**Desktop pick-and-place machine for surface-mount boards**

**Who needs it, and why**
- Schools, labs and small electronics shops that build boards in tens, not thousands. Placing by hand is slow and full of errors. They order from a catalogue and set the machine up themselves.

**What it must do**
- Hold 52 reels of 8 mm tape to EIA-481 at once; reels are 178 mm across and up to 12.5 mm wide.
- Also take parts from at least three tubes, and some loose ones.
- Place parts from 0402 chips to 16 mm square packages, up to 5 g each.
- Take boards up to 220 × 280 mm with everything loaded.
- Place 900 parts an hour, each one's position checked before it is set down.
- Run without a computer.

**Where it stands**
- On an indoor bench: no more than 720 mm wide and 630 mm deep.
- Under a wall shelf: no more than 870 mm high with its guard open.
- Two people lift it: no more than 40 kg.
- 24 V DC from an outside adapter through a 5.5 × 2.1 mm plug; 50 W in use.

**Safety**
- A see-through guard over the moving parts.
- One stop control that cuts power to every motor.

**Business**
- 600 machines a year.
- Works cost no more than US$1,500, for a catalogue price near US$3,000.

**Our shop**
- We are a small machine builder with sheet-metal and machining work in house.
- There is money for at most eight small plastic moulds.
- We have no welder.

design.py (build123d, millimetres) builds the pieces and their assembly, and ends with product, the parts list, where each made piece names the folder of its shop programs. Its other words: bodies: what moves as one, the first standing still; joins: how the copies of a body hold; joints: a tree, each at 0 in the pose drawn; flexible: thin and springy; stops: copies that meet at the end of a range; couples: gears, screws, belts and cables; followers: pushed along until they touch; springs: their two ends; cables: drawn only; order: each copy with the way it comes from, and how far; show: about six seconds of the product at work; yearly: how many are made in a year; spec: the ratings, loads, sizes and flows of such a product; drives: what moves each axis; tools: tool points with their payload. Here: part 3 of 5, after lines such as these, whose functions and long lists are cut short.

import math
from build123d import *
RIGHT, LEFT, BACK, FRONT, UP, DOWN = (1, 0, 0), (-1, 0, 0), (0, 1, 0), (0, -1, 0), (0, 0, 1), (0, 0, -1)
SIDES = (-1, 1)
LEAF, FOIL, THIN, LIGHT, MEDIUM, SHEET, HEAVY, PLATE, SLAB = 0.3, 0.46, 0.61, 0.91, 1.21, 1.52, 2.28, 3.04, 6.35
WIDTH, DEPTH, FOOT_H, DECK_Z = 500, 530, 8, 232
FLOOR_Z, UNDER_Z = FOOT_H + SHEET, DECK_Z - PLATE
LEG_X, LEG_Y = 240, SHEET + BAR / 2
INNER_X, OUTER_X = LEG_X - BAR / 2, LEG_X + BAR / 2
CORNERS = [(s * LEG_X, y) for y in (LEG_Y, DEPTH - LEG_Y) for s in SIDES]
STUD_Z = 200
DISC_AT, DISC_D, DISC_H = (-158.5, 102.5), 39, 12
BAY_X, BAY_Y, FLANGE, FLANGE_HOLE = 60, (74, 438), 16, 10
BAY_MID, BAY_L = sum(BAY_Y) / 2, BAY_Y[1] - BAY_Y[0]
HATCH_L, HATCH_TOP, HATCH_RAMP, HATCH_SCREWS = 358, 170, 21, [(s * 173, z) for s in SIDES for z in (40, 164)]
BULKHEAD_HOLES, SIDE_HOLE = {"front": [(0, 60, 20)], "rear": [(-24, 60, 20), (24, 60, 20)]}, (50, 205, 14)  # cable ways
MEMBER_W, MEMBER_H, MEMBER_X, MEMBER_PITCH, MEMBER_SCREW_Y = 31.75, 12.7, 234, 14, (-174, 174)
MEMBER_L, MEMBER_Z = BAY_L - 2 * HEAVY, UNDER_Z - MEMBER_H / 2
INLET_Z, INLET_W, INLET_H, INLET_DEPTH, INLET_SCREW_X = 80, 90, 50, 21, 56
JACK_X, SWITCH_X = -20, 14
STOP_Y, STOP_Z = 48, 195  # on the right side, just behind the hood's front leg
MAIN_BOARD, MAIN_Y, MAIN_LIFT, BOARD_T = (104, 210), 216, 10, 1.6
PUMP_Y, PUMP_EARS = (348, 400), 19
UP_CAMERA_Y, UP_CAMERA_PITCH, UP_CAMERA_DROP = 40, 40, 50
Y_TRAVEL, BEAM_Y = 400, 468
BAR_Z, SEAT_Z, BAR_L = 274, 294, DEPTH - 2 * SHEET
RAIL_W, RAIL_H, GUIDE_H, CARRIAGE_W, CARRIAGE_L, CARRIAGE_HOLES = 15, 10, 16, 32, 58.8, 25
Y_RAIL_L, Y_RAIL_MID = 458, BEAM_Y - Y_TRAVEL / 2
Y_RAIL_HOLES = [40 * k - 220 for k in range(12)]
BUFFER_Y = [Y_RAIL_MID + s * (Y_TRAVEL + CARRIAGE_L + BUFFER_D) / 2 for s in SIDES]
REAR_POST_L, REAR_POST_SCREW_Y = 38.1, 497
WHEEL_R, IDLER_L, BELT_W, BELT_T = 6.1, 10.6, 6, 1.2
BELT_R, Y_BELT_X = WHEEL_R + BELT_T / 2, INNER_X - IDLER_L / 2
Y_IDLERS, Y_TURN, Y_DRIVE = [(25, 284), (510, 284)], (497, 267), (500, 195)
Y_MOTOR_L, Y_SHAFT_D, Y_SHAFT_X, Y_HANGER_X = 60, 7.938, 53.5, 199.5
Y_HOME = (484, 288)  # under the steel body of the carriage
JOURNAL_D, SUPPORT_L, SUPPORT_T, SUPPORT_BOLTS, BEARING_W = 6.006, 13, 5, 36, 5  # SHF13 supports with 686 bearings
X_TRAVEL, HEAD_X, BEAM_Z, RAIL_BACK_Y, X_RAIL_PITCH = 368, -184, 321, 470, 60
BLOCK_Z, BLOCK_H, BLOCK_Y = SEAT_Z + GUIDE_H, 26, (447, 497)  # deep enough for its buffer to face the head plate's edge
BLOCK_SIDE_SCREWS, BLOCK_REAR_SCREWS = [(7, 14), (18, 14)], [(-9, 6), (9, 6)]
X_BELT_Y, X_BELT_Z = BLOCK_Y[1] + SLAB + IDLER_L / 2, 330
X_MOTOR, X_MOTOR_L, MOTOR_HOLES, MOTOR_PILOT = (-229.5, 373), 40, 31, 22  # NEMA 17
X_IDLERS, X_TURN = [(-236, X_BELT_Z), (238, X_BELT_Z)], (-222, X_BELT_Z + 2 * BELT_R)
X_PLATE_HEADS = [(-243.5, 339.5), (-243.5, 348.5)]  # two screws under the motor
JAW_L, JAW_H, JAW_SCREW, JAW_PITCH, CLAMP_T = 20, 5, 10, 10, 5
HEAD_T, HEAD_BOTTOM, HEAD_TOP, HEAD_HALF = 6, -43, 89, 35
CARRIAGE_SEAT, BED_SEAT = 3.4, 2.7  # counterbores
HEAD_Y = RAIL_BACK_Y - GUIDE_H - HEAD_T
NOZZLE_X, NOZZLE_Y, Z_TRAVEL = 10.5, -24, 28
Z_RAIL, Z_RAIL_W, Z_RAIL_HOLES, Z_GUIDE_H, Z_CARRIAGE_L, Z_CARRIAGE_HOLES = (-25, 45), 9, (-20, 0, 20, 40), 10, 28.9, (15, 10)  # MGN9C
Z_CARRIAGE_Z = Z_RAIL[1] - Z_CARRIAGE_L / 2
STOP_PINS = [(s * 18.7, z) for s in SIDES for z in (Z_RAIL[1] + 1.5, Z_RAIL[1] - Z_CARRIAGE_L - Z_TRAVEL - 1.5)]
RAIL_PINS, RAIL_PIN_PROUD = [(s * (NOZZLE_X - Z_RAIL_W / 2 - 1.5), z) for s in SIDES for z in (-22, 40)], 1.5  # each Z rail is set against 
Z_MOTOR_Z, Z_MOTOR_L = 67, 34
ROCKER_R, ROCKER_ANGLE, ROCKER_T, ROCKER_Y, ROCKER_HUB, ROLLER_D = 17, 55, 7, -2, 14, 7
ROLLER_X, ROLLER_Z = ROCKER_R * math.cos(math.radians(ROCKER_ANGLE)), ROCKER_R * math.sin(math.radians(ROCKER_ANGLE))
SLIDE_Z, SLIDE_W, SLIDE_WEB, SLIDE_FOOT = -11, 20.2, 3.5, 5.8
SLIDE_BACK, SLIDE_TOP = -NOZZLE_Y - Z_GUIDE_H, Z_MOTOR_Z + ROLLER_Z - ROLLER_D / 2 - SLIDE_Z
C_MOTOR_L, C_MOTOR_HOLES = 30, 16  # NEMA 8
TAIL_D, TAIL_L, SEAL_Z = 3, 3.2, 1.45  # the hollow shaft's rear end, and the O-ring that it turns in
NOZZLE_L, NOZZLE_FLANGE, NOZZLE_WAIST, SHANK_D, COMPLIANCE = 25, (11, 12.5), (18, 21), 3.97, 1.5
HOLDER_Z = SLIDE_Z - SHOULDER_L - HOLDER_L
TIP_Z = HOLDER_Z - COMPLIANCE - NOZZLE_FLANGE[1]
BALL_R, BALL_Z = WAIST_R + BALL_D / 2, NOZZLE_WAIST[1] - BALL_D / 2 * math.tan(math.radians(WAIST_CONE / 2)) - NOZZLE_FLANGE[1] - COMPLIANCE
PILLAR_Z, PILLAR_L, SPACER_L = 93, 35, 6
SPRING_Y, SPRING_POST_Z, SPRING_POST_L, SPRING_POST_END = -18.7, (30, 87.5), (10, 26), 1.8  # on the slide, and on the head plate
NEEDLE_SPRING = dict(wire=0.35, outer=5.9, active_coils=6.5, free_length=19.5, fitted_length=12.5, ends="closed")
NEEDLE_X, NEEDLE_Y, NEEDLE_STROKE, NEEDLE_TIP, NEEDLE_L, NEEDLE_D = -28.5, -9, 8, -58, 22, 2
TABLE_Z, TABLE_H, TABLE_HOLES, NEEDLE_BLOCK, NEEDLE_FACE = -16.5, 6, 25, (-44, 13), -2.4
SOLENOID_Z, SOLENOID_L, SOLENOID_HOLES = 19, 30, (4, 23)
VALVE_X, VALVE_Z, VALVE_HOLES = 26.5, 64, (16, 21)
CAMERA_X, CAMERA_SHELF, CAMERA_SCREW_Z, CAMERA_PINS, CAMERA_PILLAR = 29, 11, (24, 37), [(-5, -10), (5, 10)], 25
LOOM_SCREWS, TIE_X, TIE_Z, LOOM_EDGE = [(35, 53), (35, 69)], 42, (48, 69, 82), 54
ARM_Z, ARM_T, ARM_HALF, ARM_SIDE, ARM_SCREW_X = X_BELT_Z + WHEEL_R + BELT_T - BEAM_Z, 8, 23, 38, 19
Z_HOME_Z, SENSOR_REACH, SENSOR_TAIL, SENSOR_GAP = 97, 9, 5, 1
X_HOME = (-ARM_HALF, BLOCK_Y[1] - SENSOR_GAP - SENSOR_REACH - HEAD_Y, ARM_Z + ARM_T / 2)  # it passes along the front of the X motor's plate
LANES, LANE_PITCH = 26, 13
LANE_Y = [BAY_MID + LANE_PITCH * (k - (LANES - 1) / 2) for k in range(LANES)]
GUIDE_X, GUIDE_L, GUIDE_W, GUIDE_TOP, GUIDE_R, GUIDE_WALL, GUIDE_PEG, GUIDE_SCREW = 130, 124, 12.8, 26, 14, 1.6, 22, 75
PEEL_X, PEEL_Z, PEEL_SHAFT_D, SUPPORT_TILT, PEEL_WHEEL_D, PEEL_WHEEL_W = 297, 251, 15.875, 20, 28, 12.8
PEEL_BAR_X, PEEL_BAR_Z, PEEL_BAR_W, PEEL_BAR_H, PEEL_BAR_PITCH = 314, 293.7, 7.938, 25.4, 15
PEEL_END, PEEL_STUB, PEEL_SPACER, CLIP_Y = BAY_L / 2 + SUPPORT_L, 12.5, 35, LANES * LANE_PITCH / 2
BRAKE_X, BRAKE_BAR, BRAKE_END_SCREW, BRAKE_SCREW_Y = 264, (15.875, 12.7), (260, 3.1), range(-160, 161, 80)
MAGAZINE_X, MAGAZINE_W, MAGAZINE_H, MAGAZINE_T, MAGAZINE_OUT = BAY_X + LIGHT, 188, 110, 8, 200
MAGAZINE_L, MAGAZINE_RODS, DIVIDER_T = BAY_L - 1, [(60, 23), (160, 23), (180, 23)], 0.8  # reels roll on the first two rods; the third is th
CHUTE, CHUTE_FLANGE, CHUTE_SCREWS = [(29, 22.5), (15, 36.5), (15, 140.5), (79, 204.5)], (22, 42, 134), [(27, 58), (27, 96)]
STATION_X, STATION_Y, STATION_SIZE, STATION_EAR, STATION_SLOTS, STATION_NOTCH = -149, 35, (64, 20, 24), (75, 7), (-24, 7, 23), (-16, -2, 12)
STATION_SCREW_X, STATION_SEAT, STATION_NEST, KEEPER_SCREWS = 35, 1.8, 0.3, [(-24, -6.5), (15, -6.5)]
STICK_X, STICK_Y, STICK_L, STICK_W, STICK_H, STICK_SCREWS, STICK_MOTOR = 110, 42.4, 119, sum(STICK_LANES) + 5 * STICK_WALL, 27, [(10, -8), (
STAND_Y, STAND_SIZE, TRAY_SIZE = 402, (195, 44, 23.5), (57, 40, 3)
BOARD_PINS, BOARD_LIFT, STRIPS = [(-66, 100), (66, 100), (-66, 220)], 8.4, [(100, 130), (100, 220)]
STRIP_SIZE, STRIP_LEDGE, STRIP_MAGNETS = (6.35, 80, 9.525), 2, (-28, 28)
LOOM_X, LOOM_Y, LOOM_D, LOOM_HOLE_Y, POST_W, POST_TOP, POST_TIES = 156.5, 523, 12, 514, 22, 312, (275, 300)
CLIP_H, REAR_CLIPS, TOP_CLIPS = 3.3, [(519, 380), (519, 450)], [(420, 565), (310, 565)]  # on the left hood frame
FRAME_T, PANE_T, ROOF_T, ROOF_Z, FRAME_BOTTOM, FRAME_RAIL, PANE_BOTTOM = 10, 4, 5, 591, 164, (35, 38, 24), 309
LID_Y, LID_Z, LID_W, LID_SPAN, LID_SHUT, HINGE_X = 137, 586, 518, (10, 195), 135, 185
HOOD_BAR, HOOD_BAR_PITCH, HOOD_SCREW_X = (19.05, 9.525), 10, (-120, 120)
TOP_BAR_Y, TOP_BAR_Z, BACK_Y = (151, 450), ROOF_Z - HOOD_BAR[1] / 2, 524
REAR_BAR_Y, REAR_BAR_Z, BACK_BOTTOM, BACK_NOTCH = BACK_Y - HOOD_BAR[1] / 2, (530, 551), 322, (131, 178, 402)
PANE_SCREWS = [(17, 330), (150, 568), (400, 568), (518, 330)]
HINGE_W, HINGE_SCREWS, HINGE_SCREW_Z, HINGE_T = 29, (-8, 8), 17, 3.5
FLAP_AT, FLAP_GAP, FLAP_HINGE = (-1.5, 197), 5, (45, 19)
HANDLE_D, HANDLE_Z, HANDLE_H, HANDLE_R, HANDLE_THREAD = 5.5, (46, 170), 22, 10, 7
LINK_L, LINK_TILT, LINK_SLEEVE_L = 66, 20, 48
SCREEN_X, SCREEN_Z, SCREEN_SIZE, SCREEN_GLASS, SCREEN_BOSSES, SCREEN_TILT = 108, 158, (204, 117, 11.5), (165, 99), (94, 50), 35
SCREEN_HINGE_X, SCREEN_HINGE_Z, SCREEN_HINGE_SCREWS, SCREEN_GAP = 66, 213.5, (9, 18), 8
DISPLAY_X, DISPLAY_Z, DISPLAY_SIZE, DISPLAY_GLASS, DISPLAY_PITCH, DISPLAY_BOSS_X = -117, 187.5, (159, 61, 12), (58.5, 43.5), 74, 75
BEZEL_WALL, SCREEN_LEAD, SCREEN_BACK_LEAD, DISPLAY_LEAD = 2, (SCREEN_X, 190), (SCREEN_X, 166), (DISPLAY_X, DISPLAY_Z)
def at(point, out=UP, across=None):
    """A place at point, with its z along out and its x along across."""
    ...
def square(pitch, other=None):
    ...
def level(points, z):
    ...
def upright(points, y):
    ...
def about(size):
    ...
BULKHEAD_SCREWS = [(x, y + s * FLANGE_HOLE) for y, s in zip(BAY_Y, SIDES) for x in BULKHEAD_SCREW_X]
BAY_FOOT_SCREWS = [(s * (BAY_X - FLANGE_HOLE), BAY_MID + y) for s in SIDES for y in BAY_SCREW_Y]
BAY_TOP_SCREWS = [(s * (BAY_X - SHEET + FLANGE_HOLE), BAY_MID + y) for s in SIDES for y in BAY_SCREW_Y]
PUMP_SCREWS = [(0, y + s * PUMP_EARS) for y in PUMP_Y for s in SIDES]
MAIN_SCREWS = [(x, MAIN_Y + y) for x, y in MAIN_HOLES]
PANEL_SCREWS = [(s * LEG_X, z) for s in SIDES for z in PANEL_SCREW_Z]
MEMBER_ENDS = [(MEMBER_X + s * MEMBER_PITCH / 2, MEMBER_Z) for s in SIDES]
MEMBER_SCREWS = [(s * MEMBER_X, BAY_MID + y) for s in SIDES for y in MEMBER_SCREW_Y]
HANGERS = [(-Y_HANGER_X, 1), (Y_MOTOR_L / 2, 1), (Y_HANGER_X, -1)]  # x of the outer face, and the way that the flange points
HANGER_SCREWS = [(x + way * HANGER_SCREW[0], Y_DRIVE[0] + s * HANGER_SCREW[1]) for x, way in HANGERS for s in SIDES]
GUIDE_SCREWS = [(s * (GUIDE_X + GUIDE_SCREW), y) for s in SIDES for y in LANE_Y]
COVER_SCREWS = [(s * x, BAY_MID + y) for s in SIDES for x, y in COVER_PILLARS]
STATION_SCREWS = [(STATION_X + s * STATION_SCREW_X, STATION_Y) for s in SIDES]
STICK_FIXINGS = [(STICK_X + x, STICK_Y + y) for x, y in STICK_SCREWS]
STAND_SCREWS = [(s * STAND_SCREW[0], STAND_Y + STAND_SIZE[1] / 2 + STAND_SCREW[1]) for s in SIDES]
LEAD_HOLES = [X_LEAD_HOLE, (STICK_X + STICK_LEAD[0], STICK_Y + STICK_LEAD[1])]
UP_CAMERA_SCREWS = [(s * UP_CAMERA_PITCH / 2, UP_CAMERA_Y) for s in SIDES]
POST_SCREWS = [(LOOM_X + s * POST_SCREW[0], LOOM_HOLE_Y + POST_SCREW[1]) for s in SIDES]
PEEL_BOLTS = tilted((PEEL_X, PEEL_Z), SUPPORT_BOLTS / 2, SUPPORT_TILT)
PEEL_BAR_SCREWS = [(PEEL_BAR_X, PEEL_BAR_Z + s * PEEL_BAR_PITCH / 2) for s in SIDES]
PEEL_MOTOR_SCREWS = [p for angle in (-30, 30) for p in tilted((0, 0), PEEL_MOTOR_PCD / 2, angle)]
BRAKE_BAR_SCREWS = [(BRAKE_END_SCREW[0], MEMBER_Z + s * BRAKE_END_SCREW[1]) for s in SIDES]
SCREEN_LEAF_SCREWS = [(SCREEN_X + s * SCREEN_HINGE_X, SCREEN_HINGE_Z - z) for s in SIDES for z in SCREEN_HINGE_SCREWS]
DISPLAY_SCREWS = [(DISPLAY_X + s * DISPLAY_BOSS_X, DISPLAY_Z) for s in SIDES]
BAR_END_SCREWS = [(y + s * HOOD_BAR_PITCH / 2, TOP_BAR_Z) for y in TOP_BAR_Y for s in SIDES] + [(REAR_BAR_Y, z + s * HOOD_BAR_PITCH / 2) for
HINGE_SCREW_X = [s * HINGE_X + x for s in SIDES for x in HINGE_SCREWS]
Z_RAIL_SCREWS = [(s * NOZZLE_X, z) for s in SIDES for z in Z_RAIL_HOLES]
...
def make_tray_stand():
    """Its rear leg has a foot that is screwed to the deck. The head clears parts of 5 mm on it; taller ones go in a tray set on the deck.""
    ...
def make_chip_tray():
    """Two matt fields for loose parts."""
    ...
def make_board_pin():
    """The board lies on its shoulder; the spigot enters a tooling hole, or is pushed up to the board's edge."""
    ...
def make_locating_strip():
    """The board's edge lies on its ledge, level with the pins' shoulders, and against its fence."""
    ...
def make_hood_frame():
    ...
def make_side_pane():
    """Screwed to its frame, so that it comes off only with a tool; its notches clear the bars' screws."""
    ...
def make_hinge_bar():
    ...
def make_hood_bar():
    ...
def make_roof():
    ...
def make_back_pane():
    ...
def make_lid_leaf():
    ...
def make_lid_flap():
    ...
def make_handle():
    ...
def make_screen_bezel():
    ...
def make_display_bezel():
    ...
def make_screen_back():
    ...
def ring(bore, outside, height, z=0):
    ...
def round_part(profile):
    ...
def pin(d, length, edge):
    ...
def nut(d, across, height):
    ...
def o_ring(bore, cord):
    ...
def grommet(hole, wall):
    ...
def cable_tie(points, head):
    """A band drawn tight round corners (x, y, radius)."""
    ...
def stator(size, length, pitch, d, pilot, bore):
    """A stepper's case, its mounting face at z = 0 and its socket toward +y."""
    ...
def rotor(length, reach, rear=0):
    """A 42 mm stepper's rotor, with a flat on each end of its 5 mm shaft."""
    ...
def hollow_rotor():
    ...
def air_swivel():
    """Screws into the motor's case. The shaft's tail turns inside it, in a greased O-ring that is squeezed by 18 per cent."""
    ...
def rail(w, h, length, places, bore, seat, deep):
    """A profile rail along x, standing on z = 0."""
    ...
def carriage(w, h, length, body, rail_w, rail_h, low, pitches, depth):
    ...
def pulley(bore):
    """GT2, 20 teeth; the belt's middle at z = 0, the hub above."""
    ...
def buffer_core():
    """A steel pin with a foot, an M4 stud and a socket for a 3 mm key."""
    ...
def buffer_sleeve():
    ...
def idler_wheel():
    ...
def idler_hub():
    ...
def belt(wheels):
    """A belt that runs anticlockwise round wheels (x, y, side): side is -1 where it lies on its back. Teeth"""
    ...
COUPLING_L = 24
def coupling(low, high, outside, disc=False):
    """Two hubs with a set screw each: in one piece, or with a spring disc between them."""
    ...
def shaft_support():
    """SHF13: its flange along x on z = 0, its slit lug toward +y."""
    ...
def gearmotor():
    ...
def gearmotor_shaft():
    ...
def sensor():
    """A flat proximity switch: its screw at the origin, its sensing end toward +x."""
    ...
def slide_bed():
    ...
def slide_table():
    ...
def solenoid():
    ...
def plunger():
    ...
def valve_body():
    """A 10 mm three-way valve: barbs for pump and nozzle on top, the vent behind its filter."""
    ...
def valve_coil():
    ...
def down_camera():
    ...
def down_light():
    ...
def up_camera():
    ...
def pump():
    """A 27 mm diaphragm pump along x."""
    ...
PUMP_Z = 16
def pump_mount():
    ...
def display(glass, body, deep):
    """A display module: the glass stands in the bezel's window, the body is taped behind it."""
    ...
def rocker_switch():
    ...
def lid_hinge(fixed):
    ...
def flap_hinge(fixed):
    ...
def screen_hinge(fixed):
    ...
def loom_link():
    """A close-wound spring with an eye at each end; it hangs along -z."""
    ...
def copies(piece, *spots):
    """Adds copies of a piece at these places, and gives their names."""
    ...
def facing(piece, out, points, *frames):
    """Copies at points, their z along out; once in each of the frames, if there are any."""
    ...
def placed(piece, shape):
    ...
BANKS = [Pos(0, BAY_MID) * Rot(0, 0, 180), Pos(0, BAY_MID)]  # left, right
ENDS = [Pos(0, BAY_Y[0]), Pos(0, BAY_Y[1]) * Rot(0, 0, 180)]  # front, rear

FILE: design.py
floor_nuts = facing("Press nut M3", DOWN, level(BULKHEAD_SCREWS + PUMP_SCREWS, FOOT_H))
standoffs = facing("Standoff", UP, level(MAIN_SCREWS, FOOT_H))
main_board = copies("Main board", Pos(0, MAIN_Y, FOOT_H + MAIN_LIFT))
main_screws = facing("Button screw M3x6", UP, level(MAIN_SCREWS, FOOT_H + MAIN_LIFT + BOARD_T))
pump_mounts = facing("Pump mount", UP, [(0, y, FLOOR_Z) for y in PUMP_Y])
pumps = facing("Pump", UP, [(0, y, FLOOR_Z + PUMP_Z) for y in PUMP_Y])
pump_screws = facing("Button screw M3x8", UP, level(PUMP_SCREWS, FLOOR_Z + 3))
bay_walls = facing("Bay wall", UP, [(BAY_X, 0, FLOOR_Z)], *BANKS)
bay_nuts, bay_foot_nuts = facing("Press nut M3", DOWN, level(BAY_TOP_SCREWS, UNDER_Z - SHEET)), facing("Press nut M3", UP, level(BAY_FOOT_SCREWS, FLOOR_Z + SHEET))
hatch_nuts = facing("Press nut M3", LEFT, [(BAY_X - SHEET, y, z) for y, z in HATCH_SCREWS], *BANKS)
hatches = facing("Hatch", UP, [(BAY_X, 0, FLOOR_Z)], *BANKS)
hatch_screws = facing("Button screw M3x6", RIGHT, [(BAY_X + LIGHT, y, z) for y, z in HATCH_SCREWS], *BANKS)
bulkheads = copies("Front bulkhead", ENDS[0]) + copies("Rear bulkhead", ENDS[1])
wall_screws = facing("Button screw M3x6", UP, level(BULKHEAD_SCREWS, FLOOR_Z + SHEET))
bay_foot_screws = facing("Button screw M3x6", DOWN, level(BAY_FOOT_SCREWS, FOOT_H))
grommets = [name for end, ways in zip(ENDS, BULKHEAD_HOLES.values()) for name in facing("Grommet 20", FRONT, [(x, 0, z) for x, z, d in ways], end)]
side_grommets = copies("Grommet 14", *[at((s * WIDTH / 2, BAY_Y[1] + SIDE_HOLE[0], SIDE_HOLE[1]), (-s, 0, 0)) for s in SIDES])
members = facing("Side member", UP, [(MEMBER_X, 0, MEMBER_Z)], *BANKS)
member_screws = facing("Button screw M4x12", FRONT, [(s * x, -SHEET, z) for s in SIDES for x, z in MEMBER_ENDS], *ENDS)
legs = copies("Leg", *[Pos(x, y, FLOOR_Z) * Rot(0, 0, 180 * (y > DEPTH / 2)) for x, y in CORNERS])
feet = facing("Foot", UP, level(CORNERS, FOOT_H))
foot_screws = facing("Button screw M5x16", DOWN, level(CORNERS, FOOT_H - 3))
studs = copies("Hex screw M4x40", *[at((math.copysign(INNER_X, x), y, STUD_Z), (-math.copysign(1, x), 0, 0)) for x, y in CORNERS])
deck = copies("Deck", Pos(0, 0, UNDER_Z))
deck_screws = facing("Sunk screw M3x8", UP, level(BAY_TOP_SCREWS + MEMBER_SCREWS, DECK_Z))
front_panel = copies("Front panel", Pos())
front_screws = facing("Button screw M5x10", FRONT, upright(PANEL_SCREWS, 0)) + facing("Button screw M3x5", UP, [(0, LEG_Y, DECK_Z + SHEET)])
panel_grommets = facing("Grommet 14", BACK, upright([SCREEN_LEAD], 0)) + facing("Grommet 20", BACK, upright([DISPLAY_LEAD], 0))
disc, disc_nut = facing("Disc", FRONT, upright([DISC_AT], 0)), facing("Press nut M4", BACK, upright([DISC_AT], SHEET))
disc_screw = facing("Cap screw M4x12", FRONT, upright([DISC_AT], 5 - DISC_H))
rear_panel = facing("Rear panel", FRONT, [(0, DEPTH, 0)])
rear_screws = facing("Button screw M5x10", BACK, upright(PANEL_SCREWS, DEPTH))
INLET = Pos(0, DEPTH - SHEET, INLET_Z)
inlet = copies("Inlet plate", INLET)
inlet_nuts = facing("Press nut M3", FRONT, [(s * INLET_SCREW_X, -SHEET, 0) for s in SIDES], INLET)
inlet_screws = facing("Button screw M3x6", BACK, [(s * INLET_SCREW_X, SHEET, 0) for s in SIDES], INLET)
jack, power_switch = (facing(piece, BACK, [(x, SHEET - INLET_DEPTH, 0)], INLET) for piece, x in (("Supply jack", JACK_X), ("Power switch", SWITCH_X)))
jack_nut = facing("Jack nut", FRONT, [(JACK_X, -INLET_DEPTH, 0)], INLET)

stop_button, stop_nut = facing("Stop button", RIGHT, [(WIDTH / 2, STOP_Y, STOP_Z)]), facing("Stop button nut", LEFT, [(WIDTH / 2 - SHEET, STOP_Y, STOP_Z)])

# Displays
SCREEN = at((SCREEN_X, -SCREEN_GAP - SHEET, SCREEN_Z), FRONT)
screen_bezel, screen_back = copies("Screen bezel", SCREEN), copies("Screen back", SCREEN * Pos(0, 0, -SHEET))
screen_grommet = facing("Grommet 14", FRONT, upright([SCREEN_BACK_LEAD], -SCREEN_GAP))
touchscreen = copies("Touchscreen", SCREEN * Pos(0, 0, SCREEN_SIZE[2] - BEZEL_WALL))
screen_screws = facing("Tapping screw 2.2x9.5", DOWN, level(square(2 * SCREEN_BOSSES[0], 2 * SCREEN_BOSSES[1]), -SHEET), SCREEN)
screen_hinges, screen_leaves = (facing(piece, UP, [(SCREEN_X + s * SCREEN_HINGE_X, -SCREEN_GAP / 2, SCREEN_HINGE_Z) for s in SIDES]) for piece in ("Screen hinge", "Screen hinge leaf"))
screen_hinge_screws = facing("Button screw M3x5", BACK, upright(SCREEN_LEAF_SCREWS, SHEET))
screen_leaf_screws = facing("Button screw M3x5", FRONT, upright(SCREEN_LEAF_SCREWS, -SCREEN_GAP - SHEET))
display_bezel = facing("Display bezel", FRONT, [(DISPLAY_X, 0, DISPLAY_Z)])
displays = facing("Camera display", FRONT, [(DISPLAY_X + x, BEZEL_WALL - DISPLAY_SIZE[2], DISPLAY_Z) for x in about(DISPLAY_PITCH)])
display_screws = facing("Tapping screw 2.2x9.5", BACK, upright(DISPLAY_SCREWS, SHEET))

# Tape banks and tooling
guides = facing("Tape guide", UP, [(GUIDE_X, y - BAY_MID, DECK_Z) for y in LANE_Y], *BANKS)
guide_screws = facing("Tapping screw 2.9x13", DOWN, level(GUIDE_SCREWS, UNDER_Z))
cover_pillars = facing("Cover pillar", UP, level(COVER_SCREWS, DECK_Z))
tape_covers = facing("Tape cover", UP, [(GUIDE_X, 0, DECK_Z)], *BANKS)
cover_screws = facing("Button screw M3x6", UP, level(COVER_SCREWS, DECK_Z + GUIDE_TOP + FOIL))
STATION = Pos(STATION_X, STATION_Y, DECK_Z)
station, keeper = copies("Nozzle station", STATION), facing("Nozzle keeper", UP, [(0, 0, STATION_SIZE[2])], STATION)
station_screws = facing("Button screw M3x10", UP, level(STATION_SCREWS, DECK_Z + STATION_EAR[1]))
keeper_screws = facing("Tapping screw 2.2x6.5", UP, level(KEEPER_SCREWS, STATION_SIZE[2] + THIN), STATION)
stick_feeder = facing("Stick feeder", UP, [(STICK_X, STICK_Y, DECK_Z)])
stick_screws = facing("Tapping screw 2.9x9.5", DOWN, level(STICK_FIXINGS, UNDER_Z))
shaker = facing("Vibration motor", BACK, [(STICK_X + STICK_MOTOR[0], STICK_Y - STICK_W / 2 + 1, DECK_Z + STICK_MOTOR[1])])
camera_pillars = facing("Camera pillar", DOWN, level(UP_CAMERA_SCREWS, UNDER_Z))
upward_camera, upward_light = facing("Up camera", UP, [(0, UP_CAMERA_Y, UNDER_Z - UP_CAMERA_DROP)]), facing("Up light", DOWN, [(0, UP_CAMERA_Y, UNDER_Z)])
upward_screws = facing("Button screw M3x6", DOWN, level(UP_CAMERA_SCREWS, UNDER_Z - UP_CAMERA_DROP - BOARD_T))
stand, stand_screws = facing("Tray stand", UP, [(0, STAND_Y, DECK_Z)]), facing("Button screw M3x5", UP, level(STAND_SCREWS, DECK_Z + SHEET))
TRAYS = [(k * (TRAY_SIZE[0] + 1), STAND_Y, DECK_Z + STAND_SIZE[2]) for k in (-1, 0, 1)]
trays, tray_magnets = facing("Chip tray", UP, TRAYS), facing("Magnet 6x2", UP, TRAYS)
board_pins, pin_magnets = facing("Board pin", UP, level(BOARD_PINS, DECK_Z)), facing("Magnet 8x2", UP, level(BOARD_PINS, DECK_Z))
strips, strip_magnets = facing("Locating strip", UP, level(STRIPS, DECK_Z)), facing("Magnet 4x2", UP, [(x, y + k, DECK_Z) for x, y in STRIPS for k in STRIP_MAGNETS])
deck_grommets = facing("Grommet 7", UP, level(LEAD_HOLES, UNDER_Z))
loom_post = facing("Loom post", UP, [(LOOM_X, LOOM_HOLE_Y, DECK_Z)])
loom_post_screws = facing("Sems screw M3x6", UP, level(POST_SCREWS, DECK_Z + HEAVY))
loom_sleeve = facing("Loom sleeve", UP, [(LOOM_X, LOOM_HOLE_Y, DECK_Z + HEAVY)])
post_ties = facing("Post tie", UP, [(LOOM_X, LOOM_Y + LOOM_D / 2, z) for z in POST_TIES])


def bearing(place):
    """A 686 bearing at the outer end of a shaft support, and the screw that clamps it."""
    seat = place * Pos(0, 0, SUPPORT_L - BEARING_W)
    return dict(support=copies("Shaft support", place), outer=copies("Bearing outer ring", seat), inner=copies("Bearing inner ring", seat), clamp=facing("Cap screw M4x16", RIGHT, [(8, 11.6, 9)], place))


def coupled(piece, place, low, high):
    """A coupling, and its set screws on the flats of shafts low and high across."""
    return copies(piece, place), facing("Set screw M4x5", RIGHT, [(d / 2 - FLAT + 5, 0, z) for d, z in ((low, 5), (high, COUPLING_L - 5))], place)


def peeler_bank(s, bank):
    axis, lean = Pos(s * PEEL_X, 0, PEEL_Z), (math.sin(math.radians(SUPPORT_TILT)), 0, s * math.cos(math.radians(SUPPORT_TILT)))
    bolts, motor_y = [(s * x, z) for x, z in PEEL_BOLTS], BAY_Y[1] + SUPPORT_T + PEEL_SPACER + PLATE
    motor = axis * at((0, motor_y, 0), FRONT, lean)
    return dict(
        brackets=facing("Peel bracket", FRONT, [(PEEL_X, y, PEEL_Z) for y in (HEAVY - BAY_L / 2, BAY_L / 2)], bank),
        bar=facing("Peel bar", UP, [(PEEL_BAR_X, 0, PEEL_BAR_Z)], bank),
        bar_screws=[name for y, k in zip(BAY_Y, SIDES) for name in facing("Button screw M4x12", (0, k, 0), [(s * x, y, z) for x, z in PEEL_BAR_SCREWS])],
        brake_bar=facing("Brake bar", UP, [(BRAKE_X, 0, MEMBER_Z)], bank),
        brake_bar_screws=[name for y, k in zip(BAY_Y, SIDES) for name in facing("Button screw M3x10", (0, k, 0), [(s * x, y, z) for x, z in BRAKE_BAR_SCREWS])],
        shaft=facing("Peel shaft", BACK, [(0, BAY_MID, 0)], axis),
        wheels=facing("Peel wheel", BACK, [(0, y - PEEL_WHEEL_W / 2, 0) for y in LANE_Y], axis),
        rings=facing("Damping ring", BACK, [(0, y - PEEL_WHEEL_W / 2 + RING_SEAT[1] / 2, 0) for y in LANE_Y], axis),
        clips=[name for k in SIDES for name in facing("E-clip", (0, k, 0), [(0, BAY_MID + k * (CLIP_Y + 0.025), 0)], axis)],
        peelers=facing("Peeler", FRONT, [(PEEL_BAR_X, y - BAY_MID + PEEL_WHEEL_W / 2 - 0.2, PEEL_BAR_Z) for y in LANE_Y], bank),
        bearings=[bearing(axis * at((0, y, 0), (0, k, 0), lean)) for y, k in zip(BAY_Y, SIDES)],
        bolts=facing("Cap screw M4x12", FRONT, upright(bolts, BAY_Y[0] - SUPPORT_T)) + facing("Cap screw M4x45", FRONT, upright(bolts, BAY_Y[1] - HEAVY)),
        nuts=facing("Nut M4", BACK, upright(bolts, BAY_Y[0] + HEAVY)),
        spacers=facing("Motor spacer", BACK, upright(bolts, BAY_Y[1] + SUPPORT_T)),
        coupling=coupled("Peel coupling", axis * at((0, BAY_MID + PEEL_END + 1, 0), BACK), JOURNAL_D, 6),
        plate=copies("Peel motor plate", motor),
        motor=copies("Peel motor", motor) + facing("Peel motor shaft", FRONT, [(0, motor_y, 0)], axis),
        motor_screws=facing("Button screw M3x8", UP, level(PEEL_MOTOR_SCREWS, PLATE), motor))


def magazine(bank):
    corner, half = bank * Pos(MAGAZINE_X, 0, FLOOR_Z), MAGAZINE_L / 2
    return dict(
        ends=facing("Magazine end", FRONT, [(0, s * (half - MAGAZINE_T / 2), 0) for s in SIDES], corner),
        rods=facing("Magazine rod", BACK, upright(MAGAZINE_RODS, 0), corner),
        screws=[name for s in SIDES for name in facing("Sunk screw M4x16", (0, s, 0), upright(MAGAZINE_RODS, s * half), corner)],
        chute=copies("Waste chute", corner),
        chute_nuts=[name for s in SIDES for name in facing("Press nut M4", (0, -s, 0), upright(CHUTE_SCREWS, s * (CHUTE_END - MEDIUM)), corner)],
        chute_screws=[name for s in SIDES for name in facing("Sunk screw M4x12", (0, s, 0), upright(CHUTE_SCREWS, s * half), corner)],
        dividers=facing("Divider", FRONT, [(0, 2 * LANE_PITCH * k - CLIP_Y, 0) for k in range(LANES // 2 + 1)], corner))


peel = [peeler_bank(s, bank) for s, bank in zip(SIDES, BANKS)]
magazines = [magazine(bank) for bank in BANKS]
brakes, brake_strips = facing("Tape brake", UP, [(BRAKE_FACE, 0, MEMBER_Z)], *BANKS), facing("Brake strip", RIGHT, [(BRAKE_FACE + LEAF, 0, MEMBER_Z)], *BANKS)
brake_screws = facing("Button screw M3x8", RIGHT, [(BRAKE_FACE + LEAF + HEAVY, y, MEMBER_Z) for y in BRAKE_SCREW_Y], *BANKS)


def idler(place, length):
    return dict(unit=copies("Idler hub", place) + copies("Idler", place), screw=facing(f"Button screw M5x{length}", UP, [(0, 0, IDLER_L)], place), place=place)


def toothed(piece, place, d):
    return copies(piece, place), facing("Set screw M4x5", RIGHT, [(d / 2 - FLAT + 5, 0, 7.3)], place)


# Y axis
Y_AXIS = Pos(0, *Y_DRIVE)
front_posts, rear_posts = facing("Front post", UP, level(CORNERS[:2], DECK_Z)), facing("Rear post", UP, level(CORNERS[2:], DECK_Z))
rear_post_screws = facing("Button screw M5x12", DOWN, [(s * LEG_X, REAR_POST_SCREW_Y, UNDER_Z) for s in SIDES])
y_bars = facing("Y bar", UP, [(s * LEG_X, DEPTH / 2, BAR_Z) for s in SIDES])
post_screws = facing("Cap screw M5x70", UP, level(CORNERS, SEAT_Z - 5.5))
y_rails, y_carriages = (copies(piece, *[at((s * LEG_X, y, SEAT_Z), UP, BACK) for s in SIDES]) for piece, y in (("Y rail", Y_RAIL_MID), ("Y carriage", BEAM_Y)))
y_rail_screws = facing("Cap screw M3x12", UP, [(s * LEG_X, Y_RAIL_MID + y, SEAT_Z + RAIL_H - 4.5) for s in SIDES for y in Y_RAIL_HOLES])
y_buffers, buffer_cores = (facing(piece, UP, [(s * LEG_X, y, SEAT_Z) for s in SIDES for y in BUFFER_Y]) for piece in ("Y buffer", "Y buffer core"))
y_idlers = [idler(at((s * INNER_X, y, z), (-s, 0, 0)), 40 if (y, z) == Y_TURN else 20) for s in SIDES for y, z in (*Y_IDLERS, Y_TURN)]
turn_washers, turn_nuts = (copies(piece, *[at((s * (OUTER_X + lift), *Y_TURN), (s, 0, 0)) for s in SIDES]) for piece, lift in (("Washer M5", 0), ("Nut M5", 1)))
y_belts = facing("Y belt", RIGHT, [(s * Y_BELT_X, 0, 0) for s in SIDES])
HANGER_PLACES = [Y_AXIS * Pos(x, 0, 0) * Rot(0, 0, 180 * (way < 0)) for x, way in HANGERS]
hangers = copies("Bearing hanger", *HANGER_PLACES[::2]) + copies("Motor hanger", HANGER_PLACES[1])
hanger_screws = facing("Sems screw M3x6", DOWN, level(HANGER_SCREWS, UNDER_Z - HEAVY))
Y_MOTOR = Y_AXIS * at((Y_MOTOR_L / 2, 0, 0), RIGHT)
y_motor = copies("Y motor", Y_MOTOR * Rot(0, 0, 180)) + copies("Y rotor", Y_MOTOR)
y_motor_screws = facing("Sems screw M3x6", UP, level(square(MOTOR_HOLES), HEAVY), Y_MOTOR)
y_couplings = [coupled("Y coupling", Y_AXIS * at((s * (Y_SHAFT_X - COUPLING_L / 2), 0, 0), (s, 0, 0)), 5, Y_SHAFT_D) for s in SIDES]
y_shafts = copies("Y shaft", *[Y_AXIS * at((s * Y_SHAFT_X, 0, 0), (s, 0, 0)) for s in SIDES])
Y_SUPPORTS = [Y_AXIS * at((s * Y_HANGER_X, 0, 0), (s, 0, 0), (0, -s, 0)) for s in SIDES]
y_bearings = [bearing(place) for place in Y_SUPPORTS]
y_bolts = facing("Cap screw M4x12", UP, [(k * SUPPORT_BOLTS / 2, 0, SUPPORT_T) for k in SIDES], *Y_SUPPORTS)
y_nuts = facing("Nut M4", DOWN, [(k * SUPPORT_BOLTS / 2, 0, -HEAVY) for k in SIDES], *Y_SUPPORTS)
y_pulleys = [toothed("Y pulley", Y_AXIS * at((s * Y_BELT_X, 0, 0), (-s, 0, 0)), JOURNAL_D) for s in SIDES]


def switch(place, length=10):
    return copies("Proximity switch", place), facing(f"Cap screw M3x{length}", UP, [(0, 0, SENSOR_TAIL)], place)


y_home = switch(at((-OUTER_X, *Y_HOME), LEFT, UP))

# Beam
BLOCKS = [Pos(s * LEG_X, BEAM_Y, BLOCK_Z) for s in SIDES]
blocks = copies("Beam block", *BLOCKS)
block_screws = facing("Sems screw M3x30", UP, level(square(CARRIAGE_HOLES), BLOCK_H), *BLOCKS)
x_rail = facing("X rail", FRONT, [(0, RAIL_BACK_Y, BEAM_Z)])
x_rail_screws = facing("Cap screw M4x12", FRONT, [(s * LEG_X, RAIL_BACK_Y - RAIL_H + 5.3, BEAM_Z) for s in SIDES])
x_buffers = copies("X buffer", *[at((s * (LEG_X - CARRIAGE_W / 2), BLOCK_Y[0] + 4.2, BEAM_Z), (s, 0, 0)) for s in SIDES])
CLAMPS = [Pos(s * Y_BELT_X, BEAM_Y + CARRIAGE_HOLES / 2, Y_IDLERS[0][1] + WHEEL_R + BELT_T) * Rot(0, 0, 180 * (s < 0)) for s in SIDES]
belt_clamps, y_jaws = copies("Belt clamp", *CLAMPS), copies("Belt jaw", *CLAMPS)
clamp_screws = copies("Cap screw M3x10", *[at((s * (LEG_X - CARRIAGE_W / 2 - CLAMP_T), BEAM_Y + y, BLOCK_Z + z), (-s, 0, 0)) for s in SIDES for y, z in BLOCK_SIDE_SCREWS])
y_jaw_screws = facing("Cap screw M3x10", UP, [(-JAW_SCREW, s * JAW_PITCH / 2, CLAMP_T) for s in SIDES], *CLAMPS)
X_PLATES = [Pos(s * LEG_X, BLOCK_Y[1], BLOCK_Z) for s in SIDES]
x_plates = copies("X motor plate", X_PLATES[0]) + copies("X idler plate", X_PLATES[1])
x_plate_screws = facing("Sunk screw M4x12", BACK, upright(BLOCK_REAR_SCREWS, SLAB), *X_PLATES)
x_plate_heads = facing("Button screw M3x6", FRONT, upright(X_PLATE_HEADS, BLOCK_Y[1]))
X_DRIVE = at((X_MOTOR[0], BLOCK_Y[1], X_MOTOR[1]), BACK, LEFT)
x_motor = copies("X motor", X_DRIVE) + copies("X rotor", X_DRIVE)
x_motor_screws = facing("Sems screw M3x10", UP, level(square(MOTOR_HOLES), SLAB), X_DRIVE)
motor_tie = copies("Motor tie", X_DRIVE * Pos(0, 0, -X_MOTOR_L / 2))
x_pulley = toothed("X pulley", X_DRIVE * Pos(0, 0, X_BELT_Y - BLOCK_Y[1]), 5)
x_idlers = [idler(at((x, BLOCK_Y[1] + SLAB, z), BACK), 16) for x, z in (*X_IDLERS, X_TURN)]
x_belt = facing("X belt", FRONT, [(0, X_BELT_Y, 0)])

# Head
HEAD = Pos(HEAD_X, HEAD_Y, BEAM_Z)
x_carriage, head_plate = facing("X carriage", FRONT, [(HEAD_X, RAIL_BACK_Y, BEAM_Z)]), copies("Head plate", HEAD)
head_screws = facing("Cap screw M3x6", FRONT, upright(square(CARRIAGE_HOLES), CARRIAGE_SEAT), HEAD)
stop_pins = facing("Dowel 3x12", FRONT, upright(STOP_PINS, HEAD_T - 1), HEAD)
rail_pins = facing("Dowel 3x6", FRONT, upright(RAIL_PINS, 6 - RAIL_PIN_PROUD), HEAD)
spring_posts = facing("Long spring post", FRONT, upright(SPRING_POSTS, SPRING_Y - SPRING_POST_END + SPRING_POST_L[1]), HEAD)
arm = facing("Belt arm", UP, [(0, HEAD_T, ARM_Z)], HEAD)
arm_screws = facing("Sunk screw M3x12", FRONT, [(s * ARM_SCREW_X, 0, ARM_Z + ARM_T / 2) for s in SIDES], HEAD)
X_JAW = HEAD * at((0, HEAD_T + ARM_BELT_Y, ARM_Z), UP, BACK)
x_jaw, x_jaw_screws = copies("Belt jaw", X_JAW), facing("Cap screw M3x12", UP, [(-JAW_SCREW, s * JAW_PITCH / 2, ARM_T) for s in SIDES], X_JAW)
x_home, z_home = switch(HEAD * at(X_HOME, LEFT, BACK)), switch(HEAD * at((0, 0, Z_HOME_Z), FRONT, DOWN))
z_rails, z_carriages = (copies(piece, *[HEAD * at((s * NOZZLE_X, 0, z), FRONT, UP) for s in SIDES]) for piece, z in (("Z rail", sum(Z_RAIL) / 2), ("Z carriage", Z_CARRIAGE_Z)))
z_rail_screws = facing("Cap screw M3x8", FRONT, upright(Z_RAIL_SCREWS, -3), HEAD)
z_motor = [name for piece in ("Z motor", "Z rotor") for name in facing(piece, FRONT, [(0, HEAD_T, Z_MOTOR_Z)], HEAD)]
z_motor_screws = facing("Sunk screw M3x10", FRONT, [(x, 0, Z_MOTOR_Z + z) for x, z in square(MOTOR_HOLES)], HEAD)
ROCKER = HEAD * at((0, ROCKER_Y, Z_MOTOR_Z), FRONT)
ROLLERS = [ROCKER * Pos(s * ROLLER_X, ROLLER_Z, ROCKER_T) for s in SIDES]
rocker, rocker_screw = copies("Rocker", ROCKER), facing("Set screw M3x5", RIGHT, [(2.5 - FLAT + 5, 0, ROCKER_T / 2)], ROCKER)
inner_shims, roller_hubs, rollers, outer_shims, roller_screws = (facing(piece, UP, [(0, 0, z)], *ROLLERS) for piece, z in (("Shim", 0), ("Roller inner ring", 0.5), ("Roller", 0.5), ("Shim", 3.5), ("Button screw M3x10", 4)))


def nozzle_unit(s, kind):
    axis = HEAD * Pos(s * NOZZLE_X, NOZZLE_Y, 0)
    web = SLIDE_BACK - SLIDE_WEB
    return dict(
        slide=facing("Z slide", UP, [(0, 0, SLIDE_Z)], axis),
        screws=facing("Cap screw M3x6", FRONT, [(x, web, Z_CARRIAGE_Z + z) for x, z in square(*Z_CARRIAGE_HOLES)], axis),  # 2.5 into the 3 deep threads of hardened steel
        pin=facing("Spring post", FRONT, [(0, SPRING_Y - SPRING_POST_END + SPRING_POST_L[0] - NOZZLE_Y, SPRING_POST_Z[0])], axis),
        motor=[name for piece in ("Nozzle motor", "Hollow rotor") for name in facing(piece, DOWN, [(0, 0, SLIDE_Z)], axis)],
        motor_screws=facing("Cap screw M2x8", DOWN, level(square(C_MOTOR_HOLES), SLIDE_Z - SLIDE_FOOT), axis),
        swivel=[name for piece, z in (("Air swivel", 0), ("Swivel seal", SEAL_Z)) for name in facing(piece, UP, [(0, 0, SLIDE_Z + C_MOTOR_L + z)], axis)],
        holder=facing("Holder", UP, [(0, 0, HOLDER_Z)], axis),
        balls=[name for k in SIDES for name in facing("Ball", (k, 0, 0), [(k * BALL_R, 0, HOLDER_Z + BALL_Z)], axis)],
        ring=facing("Detent ring", UP, [(0, 0, HOLDER_Z + BALL_Z)], axis),
        cushion=facing("Nozzle spring", UP, [(0, 0, TIP_Z + NOZZLE_L)], axis),
        nozzle=facing(kind, UP, [(0, 0, TIP_Z)], axis),
        spring=facing("Z spring", UP, [(0, SPRING_Y - NOZZLE_Y, SPRING_POST_Z[0] + 1.5)], axis))


nozzles = [nozzle_unit(s, kind) for s, kind in zip(SIDES, ("Fine nozzle", "Nozzle"))]
spare_nozzle = facing("Wide nozzle", UP, [(STATION_SLOTS[0], 0, STATION_SIZE[2] - STATION_SEAT - STATION_NEST - NOZZLE_FLANGE[0])], STATION)
NEEDLE_AXIS = HEAD * Pos(NEEDLE_X, NEEDLE_Y, 0)
needle_slide = [name for piece, z in (("Needle slide", TABLE_Z - NEEDLE_STROKE / 2), ("Needle table", TABLE_Z)) for name in copies(piece, HEAD * at((NEEDLE_X, 0, z), FRONT, UP))]
bed_screws = facing("Cap screw M2.5x6", BACK, upright(BED_SCREWS, HEAD_T - BED_SEAT), HEAD)
needle_block, needle = facing("Needle block", UP, [(0, 0, TABLE_Z)], NEEDLE_AXIS), facing("Needle", UP, [(0, 0, NEEDLE_TIP)], NEEDLE_AXIS)
needle_screws = facing("Cap screw M2.5x8", FRONT, [(0, NEEDLE_FACE, TABLE_Z + s * TABLE_HOLES / 2) for s in SIDES], NEEDLE_AXIS)
needle_drive = [name for piece in ("Solenoid", "Plunger") for name in facing(piece, UP, [(0, 0, SOLENOID_Z)], NEEDLE_AXIS)]
needle_spring = facing("Needle spring", UP, [(0, 0, SOLENOID_Z + SOLENOID_L)], NEEDLE_AXIS)
plunger_clip = facing("Plunger clip", UP, [(0, 0, SOLENOID_Z + SOLENOID_L + NEEDLE_SPRING["fitted_length"])], NEEDLE_AXIS)
solenoid_screws = facing("Sems screw M3x10", BACK, [(NEEDLE_X, HEAD_T, SOLENOID_Z + z) for z in SOLENOID_HOLES], HEAD)
needle_up = switch(NEEDLE_AXIS * at((0, NEEDLE_Y, SOLENOID_Z + SOLENOID_HOLES[0]), FRONT, DOWN), 8)
valves = [[name for piece in ("Valve", "Valve coil") for name in facing(piece, UP, [(s * VALVE_X, 0, VALVE_Z)], HEAD)] for s in SIDES]
valve_screws = facing("Cap screw M2x16", FRONT, upright(VALVE_SCREWS, -12), HEAD)
CAMERA = HEAD * Pos(CAMERA_X, NOZZLE_Y, CAMERA_SHELF)
camera_bracket = facing("Camera bracket", UP, [(CAMERA_X, 0, CAMERA_SHELF)], HEAD)
camera_bracket_screws = facing("Button screw M3x6", FRONT, [(CAMERA_X, -SHEET, z) for z in CAMERA_SCREW_Z], HEAD)
camera, light = copies("Down camera", CAMERA), facing("Down light", UP, [(0, 0, -BOARD_T - CAMERA_PILLAR)], CAMERA)
light_pillars = facing("Light pillar", DOWN, level(CAMERA_PINS, -BOARD_T), CAMERA)
camera_screws = facing("Cap screw M2x8", UP, level(CAMERA_PINS, SHEET), CAMERA)
light_screws = facing("Cap screw M2x6", DOWN, level(CAMERA_PINS, -2 * BOARD_T - CAMERA_PILLAR), CAMERA)
loom_plate = facing("Loom plate", FRONT, [(0, 0, 0)], HEAD)
loom_screws = facing("Button screw M3x6", FRONT, upright(LOOM_SCREWS, -SHEET), HEAD)
head_ties = facing("Head tie", UP, [(TIE_X, 0, z) for z in TIE_Z], HEAD)
COVER_Y = -PILLAR_L - BOARD_T - SPACER_L
head_pillars, head_board = facing("Head pillar", FRONT, upright(PILLARS, 0), HEAD), facing("Head board", FRONT, [(0, -PILLAR_L, 0)], HEAD)
spacers, head_cover = facing("Spacer", BACK, upright(PILLARS, COVER_Y), HEAD), facing("Head cover", FRONT, [(0, COVER_Y, 0)], HEAD)
cover_studs = facing("Stud", BACK, upright(PILLARS, COVER_Y - HEAVY), HEAD)
pillar_screws = facing("Button screw M3x12", BACK, upright(PILLARS, HEAD_T), HEAD)

# Hood
FRAME_X = OUTER_X + FRAME_T
frames = facing("Hood frame", RIGHT, [(s * (OUTER_X + FRAME_T / 2), 0, 0) for s in SIDES])
washers, wing_nuts = (copies(piece, *[at((math.copysign(FRAME_X + lift, x), y, STUD_Z), (math.copysign(1, x), 0, 0), UP) for x, y in CORNERS]) for piece, lift in (("Washer M4", 0), ("Wing nut", 0.8)))
hood_bars = facing("Hinge bar", UP, [(0, TOP_BAR_Y[0], TOP_BAR_Z)]) + facing("Hood bar", UP, [(0, TOP_BAR_Y[1], TOP_BAR_Z)]) + facing("Hood bar", BACK, [(0, REAR_BAR_Y, z) for z in REAR_BAR_Z])
bar_screws = [name for s in SIDES for name in facing("Button screw M3x16", (s, 0, 0), [(s * FRAME_X, y, z) for y, z in BAR_END_SCREWS])]
side_panes = facing("Side pane", RIGHT, [(s * (FRAME_X + PANE_T / 2), 0, 0) for s in SIDES])
pane_screws = [facing("Button screw M3x12", (s, 0, 0), [(s * (FRAME_X + PANE_T), y, z) for y, z in PANE_SCREWS]) for s in SIDES]
cable_clips = copies("Cable clip", *[at((-OUTER_X, y, z), RIGHT, way) for spots, way in ((REAR_CLIPS, UP), (TOP_CLIPS, BACK)) for y, z in spots])
flap_bumpers = facing("Flap bumper", BACK, [(s * (OUTER_X + FRAME_T / 2), 0, Y_IDLERS[0][1]) for s in SIDES])
roof, back_pane = facing("Roof", UP, [(0, 0, ROOF_Z)]), facing("Back pane", FRONT, [(0, BACK_Y + PANE_T, 0)])
roof_screws = facing("Button screw M3x12", UP, [(x, y, ROOF_Z + ROOF_T) for x in HOOD_SCREW_X for y in TOP_BAR_Y])
back_screws = facing("Button screw M3x12", BACK, [(x, BACK_Y + PANE_T, z) for x in HOOD_SCREW_X for z in REAR_BAR_Z])
LINK = Pos(0, TOP_BAR_Y[1] - HOOD_BAR[0] / 2 - 1.7, TOP_BAR_Z) * Rot(0, LINK_TILT, 0)
link, link_shim = copies("Loom link", LINK), facing("Link spacer", BACK, [(0, 0.4, 0)], LINK)
LOOM_HANG = (LINK * Pos(0, 0, -LINK_L)).position - (0, 0, 11)
link_tie, link_sleeve = (facing(piece, RIGHT, [tuple(LOOM_HANG + (0, 0, lift))]) for piece, lift in (("Link tie", 1.05), ("Link sleeve", 0)))
link_screw = facing("Button screw M3x8", FRONT, [(0, -0.4, 0)], LINK)
LID = Pos(0, LID_Y, LID_Z)
FLAP_Y = FLAP_AT[0] - FLAP_GAP / 2
lid_hinges, lid_hinge_leaves = (facing(piece, UP, [(s * HINGE_X, 0, 0) for s in SIDES], LID) for piece in ("Lid hinge", "Lid hinge leaf"))
lid_hinge_screws = facing("Button screw M3x8", DOWN, [(x, TOP_BAR_Y[0], TOP_BAR_Z - HOOD_BAR[1] / 2 - 1.5) for x in HINGE_SCREW_X])
lid_leaf, lid_flap = facing("Lid leaf", FRONT, [(0, 1 + PANE_T, 0)], LID), facing("Lid flap", FRONT, [(0, FLAP_Y, 0)], LID)
leaf_screws = facing("Sems screw M3x8", BACK, [(x, 1 + PANE_T, HINGE_SCREW_Z) for x in HINGE_SCREW_X], LID)
flap_hinges, flap_hinge_leaves = (facing(piece, UP, [(s * HINGE_X, *FLAP_AT) for s in SIDES], LID) for piece in ("Flap hinge", "Flap hinge leaf"))
handles = copies("Handle", *[LID * at((s * HINGE_X, FLAP_Y - PANE_T, sum(HANDLE_Z) / 2), FRONT, UP) for s in SIDES])
lid_bumpers = facing("Lid bumper", BACK, [(s * HINGE_X, FLAP_Y, HANDLE_Z[0]) for s in SIDES], LID)
handle_screws = facing("Button screw M3x10", BACK, [(s * HINGE_X, FLAP_Y + lift, z) for s in SIDES for lift, z in zip((1.5, 0), HANDLE_Z)], LID)


if __name__ == "__main__":
    guide_carriage = carriage(CARRIAGE_W, GUIDE_H, CARRIAGE_L, 43.4, RAIL_W, RAIL_H, 4, (CARRIAGE_HOLES,), 4)
    assembly = Compound(children=[
        *placed("Floor", make_floor()),  # Floor
        *placed("Leg", make_leg()),  # Leg
        *placed("Front panel", make_front_panel()),  # Front panel

        *placed("Rear panel", make_rear_panel()),  # Rear panel
        *placed("Inlet plate", make_inlet_plate()),  # Inlet plate
        *placed("Front bulkhead", make_front_bulkhead()),  # Front bulkhead
        *placed("Rear bulkhead", make_rear_bulkhead()),  # Rear bulkhead
        *placed("Bay wall", make_bay_wall()),  # Bay wall
        *placed("Hatch", make_hatch()),  # Hatch
        *placed("Side member", make_side_member()),  # Side member
        *placed("Deck", make_deck()),  # Deck
        *placed("Disc", make_disc()),  # Disc
        *placed("Main board", make_main_board()),  # Main board
        *placed("Loom post", make_loom_post()),  # Loom post
        *placed("Loom sleeve", make_loom_sleeve()),  # Loom sleeve
        *placed("Front post", make_front_post()),  # Front post
        *placed("Rear post", make_rear_post()),  # Rear post
        *placed("Y bar", make_y_bar()),  # Y bar
        *placed("Motor hanger", make_motor_hanger()),  # Motor hanger
        *placed("Bearing hanger", make_bearing_hanger()),  # Bearing hanger
        *placed("Y shaft", make_y_shaft()),  # Y shaft
        *placed("Beam block", make_beam_block()),  # Beam block
        *placed("Belt clamp", make_belt_clamp()),  # Belt clamp
        *placed("Belt jaw", make_belt_jaw()),  # Belt jaw
        *placed("X motor plate", make_x_motor_plate()),  # X motor plate
        *placed("X idler plate", make_x_idler_plate()),  # X idler plate
        *placed("Head plate", make_head_plate()),  # Head plate
        *placed("Belt arm", make_belt_arm()),  # Belt arm
        *placed("Z slide", make_z_slide()),  # Z slide
        *placed("Rocker", make_rocker()),  # Rocker
        *placed("Holder", make_holder()),  # Holder
        *placed("Fine nozzle", make_fine_nozzle()),  # Fine nozzle
        *placed("Nozzle", make_nozzle()),  # Nozzle
        *placed("Wide nozzle", make_wide_nozzle()),  # Wide nozzle
        *placed("Z spring", make_z_spring()),  # Z spring
        *placed("Nozzle spring", make_nozzle_spring()),  # Nozzle spring
        *placed("Needle spring", make_needle_spring()),  # Needle spring
        *placed("Needle block", make_needle_block()),  # Needle block
        *placed("Needle", make_needle()),  # Needle
        *placed("Head cover", make_head_cover()),  # Head cover
        *placed("Head board", make_head_board()),  # Head board
        *placed("Camera bracket", make_camera_bracket()),  # Camera bracket
        *placed("Loom plate", make_loom_plate()),  # Loom plate
        *placed("Tape guide", make_tape_guide()),  # Tape guide
        *placed("Tape cover", make_tape_cover()),  # Tape cover
        *placed("Tape brake", make_tape_brake()),  # Tape brake
        *placed("Brake bar", make_brake_bar()),  # Brake bar
        *placed("Brake strip", make_brake_strip()),  # Brake strip
        *placed("Peel bracket", make_peel_bracket()),  # Peel bracket
        *placed("Peel bar", make_peel_bar()),  # Peel bar
        *placed("Peel shaft", make_peel_shaft()),  # Peel shaft
        *placed("Peel wheel", make_peel_wheel()),  # Peel wheel
        *placed("Peeler", make_peeler()),  # Peeler
        *placed("Peel motor plate", make_peel_motor_plate()),  # Peel motor plate
        *placed("Magazine end", make_magazine_end()),  # Magazine end
        *placed("Magazine rod", make_magazine_rod()),  # Magazine rod
        *placed("Waste chute", make_waste_chute()),  # Waste chute
        *placed("Divider", make_divider()),  # Divider
        *placed("Nozzle station", make_nozzle_station()),  # Nozzle station
        *placed("Nozzle keeper", make_nozzle_keeper()),  # Nozzle keeper
        *placed("Stick feeder", make_stick_feeder()),  # Stick feeder
        *placed("Tray stand", make_tray_stand()),  # Tray stand
        *placed("Chip tray", make_chip_tray()),  # Chip tray
        *placed("Board pin", make_board_pin()),  # Board pin
        *placed("Locating strip", make_locating_strip()),  # Locating strip
        *placed("Hood frame", make_hood_frame()),  # Hood frame
        *placed("Side pane", make_side_pane()),  # Side pane
        *placed("Hinge bar", make_hinge_bar()),  # Hinge bar
        *placed("Hood bar", make_hood_bar()),  # Hood bar
        *placed("Roof", make_roof()),  # Roof
        *placed("Back pane", make_back_pane()),  # Back pane
        *placed("Lid leaf", make_lid_leaf()),  # Lid leaf
        *placed("Lid flap", make_lid_flap()),  # Lid flap
        *placed("Handle", make_handle()),  # Handle
        *placed("Screen bezel", make_screen_bezel()),  # Screen bezel
        *placed("Display bezel", make_display_bezel()),  # Display bezel
        *placed("Screen back", make_screen_back()),  # Screen back
        *placed("Y motor", stator(42, Y_MOTOR_L, MOTOR_HOLES, 3, MOTOR_PILOT, 5.1)),  # Y motor
        *placed("Y rotor", rotor(Y_MOTOR_L, 23, 23)),  # Y rotor
        *placed("X motor", stator(42, X_MOTOR_L, MOTOR_HOLES, 3, MOTOR_PILOT, 5.1)),  # X motor
        *placed("X rotor", rotor(X_MOTOR_L, 23)),  # X rotor
        *placed("Z motor", stator(42, Z_MOTOR_L, MOTOR_HOLES, 3, MOTOR_PILOT, 5.1)),  # Z motor
        *placed("Z rotor", rotor(Z_MOTOR_L, 15)),  # Z rotor
        *placed("Nozzle motor", stator(20, C_MOTOR_L, C_MOTOR_HOLES, 2, 15, 4.9)),  # Nozzle motor
        *placed("Hollow rotor", hollow_rotor()),  # Hollow rotor
        *placed("Air swivel", air_swivel()),  # Air swivel
        *placed("Swivel seal", o_ring(TAIL_D - 0.2, 1)),  # Swivel seal
        *placed("Peel motor", gearmotor()),  # Peel motor
        *placed("Peel motor shaft", gearmotor_shaft()),  # Peel motor shaft
        *placed("Solenoid", solenoid()),  # Solenoid
        *placed("Plunger", plunger()),  # Plunger
        *placed("Vibration motor", pin(10, 22, 0.4)),  # Vibration motor
        *placed("Y rail", rail(RAIL_W, RAIL_H, Y_RAIL_L, Y_RAIL_HOLES, 3.5, 6, 4.5)),  # Y rail
        *placed("Y carriage", guide_carriage),  # Y carriage
        *placed("X rail", rail(RAIL_W, RAIL_H, WIDTH, [X_RAIL_PITCH * k for k in range(-4, 5)], 4.5, 7.5, 5.3)),  # X rail
        *placed("X carriage", guide_carriage),  # X carriage
        *placed("Z rail", rail(Z_RAIL_W, 6.5, Z_RAIL[1] - Z_RAIL[0], [z - sum(Z_RAIL) / 2 for z in Z_RAIL_HOLES], 3.5, 6, 3.5)),  # Z rail
        *placed("Z carriage", carriage(20, Z_GUIDE_H, Z_CARRIAGE_L, 18.9, Z_RAIL_W, 6.5, 2, Z_CARRIAGE_HOLES[::-1], 3)),  # Z carriage
        *placed("Needle slide", slide_bed()),  # Needle slide
        *placed("Needle table", slide_table()),  # Needle table
        *placed("Y belt", belt([(*Y_IDLERS[0], 1), (*Y_TURN, -1), (*Y_DRIVE, 1), (*Y_IDLERS[1], 1)])),  # Y belt
        *placed("X belt", belt([(*X_IDLERS[0], 1), (*X_IDLERS[1], 1), (*X_TURN, -1), (*X_MOTOR, 1)])),  # X belt
        *placed("Y pulley", pulley(6.02)),  # Y pulley
        *placed("X pulley", pulley(5.02)),  # X pulley
        *placed("Idler hub", idler_hub()),  # Idler hub
        *placed("Idler", idler_wheel()),  # Idler
        *placed("Y coupling", coupling(5.02, 8, 19, disc=True)),  # Y coupling
        *placed("Peel coupling", coupling(6.02, 6.02, 16)),  # Peel coupling
        *placed("Shaft support", shaft_support()),  # Shaft support
        *placed("Bearing outer ring", ring(8.6, 13, BEARING_W)),  # Bearing outer ring
        *placed("Bearing inner ring", ring(6, 8.24, BEARING_W)),  # Bearing inner ring
        *placed("Roller", round_part([(2.2, 0), (ROLLER_D / 2, 0), (ROLLER_D / 2, 3), (2.2, 3), (2.2, 2), (2.75, 2), (2.75, 1), (2.2, 1)])),  # Roller
        *placed("Roller inner ring", round_part([(1.5, 0), (2.15, 0), (2.15, 1.03), (2.72, 1.03), (2.72, 1.97), (2.15, 1.97), (2.15, 3), (1.5, 3)])),  # Roller inner ring
        *placed("Shim", ring(3.05, 4.3, 0.5)),  # Shim
        *placed("Proximity switch", sensor()),  # Proximity switch
        *placed("Valve", valve_body()),  # Valve
        *placed("Valve coil", valve_coil()),  # Valve coil
        *placed("Pump", pump()),  # Pump
        *placed("Pump mount", pump_mount()),  # Pump mount
        *placed("Down camera", down_camera()),  # Down camera
        *placed("Down light", down_light()),  # Down light
        *placed("Up camera", up_camera()),  # Up camera
        *placed("Up light", ring(20, 34, 4)),  # Up light
        *placed("Touchscreen", display(SCREEN_GLASS, (172, 105), 6)),  # Touchscreen
        *placed("Camera display", display(DISPLAY_GLASS, (68, 50), 6)),  # Camera display
        *placed("Supply jack", round_part([(0, -13), (3.25, -13), (3.25, -8), (4, -8), (4, 0), (5, 0), (5, 2), (2.8, 2), (2.8, -7), (1, -7), (1, 0), (0, 0)])),  # Supply jack
        *placed("Jack nut", nut(8, 13, 4)),  # Jack nut
        *placed("Power switch", rocker_switch()),  # Power switch
        *placed("Stop button", round_part([(0, -26), (7, -26), (7, -12), (8, -12), (8, 0), (10.5, 0), (10.5, 2), (6, 2), (6, 6.5), (15, 6.5), (15, 10), (11, 12.3), (0, 13)])),  # Stop button
        *placed("Stop button nut", nut(16, 19, 3)),  # Stop button nut
        *placed("Lid hinge", lid_hinge(True)),  # Lid hinge
        *placed("Lid hinge leaf", lid_hinge(False)),  # Lid hinge leaf
        *placed("Flap hinge", flap_hinge(True)),  # Flap hinge
        *placed("Flap hinge leaf", flap_hinge(False)),  # Flap hinge leaf
        *placed("Screen hinge", screen_hinge(True)),  # Screen hinge
        *placed("Screen hinge leaf", screen_hinge(False)),  # Screen hinge leaf
        *placed("Loom link", loom_link()),  # Loom link
        *placed("Link spacer", ring(3.2, 6, 1.3)),  # Link spacer
        *placed("Foot", round_part([(2.6, 0), (10.3, 0), (9.3, -FOOT_H, 1.5), (5.2, -FOOT_H), (5.2, -3), (2.6, -3)])),  # Foot
        *placed("Y buffer", buffer_sleeve()),  # Y buffer
        *placed("Y buffer core", buffer_core()),  # Y buffer core
        *placed("X buffer", round_part([(0, 0), (4, 0), (3.35, -5), (0, -5)])),  # X buffer
        *placed("Flap bumper", round_part([(0, 0), (5, 0), (4.3, -3), (0, -3)])),  # Flap bumper
        *placed("Lid bumper", round_part([(1.7, 0), (5.5, 0), (5, FLAP_GAP), (3.1, FLAP_GAP), (3.1, 1.5), (1.7, 1.5)])),  # Lid bumper
        *placed("Grommet 20", grommet(20, SHEET)),  # Grommet 20
        *placed("Grommet 14", grommet(14, SHEET)),  # Grommet 14
        *placed("Grommet 7", grommet(7, PLATE)),  # Grommet 7
        *placed("Post tie", cable_tie([(-POST_W / 2, HEAVY), (-POST_W / 2, -1), (0, -LOOM_D - 5, 6), (POST_W / 2, -1), (POST_W / 2, HEAVY)], (POST_W / 2 + 2.5, 0))),  # Post tie
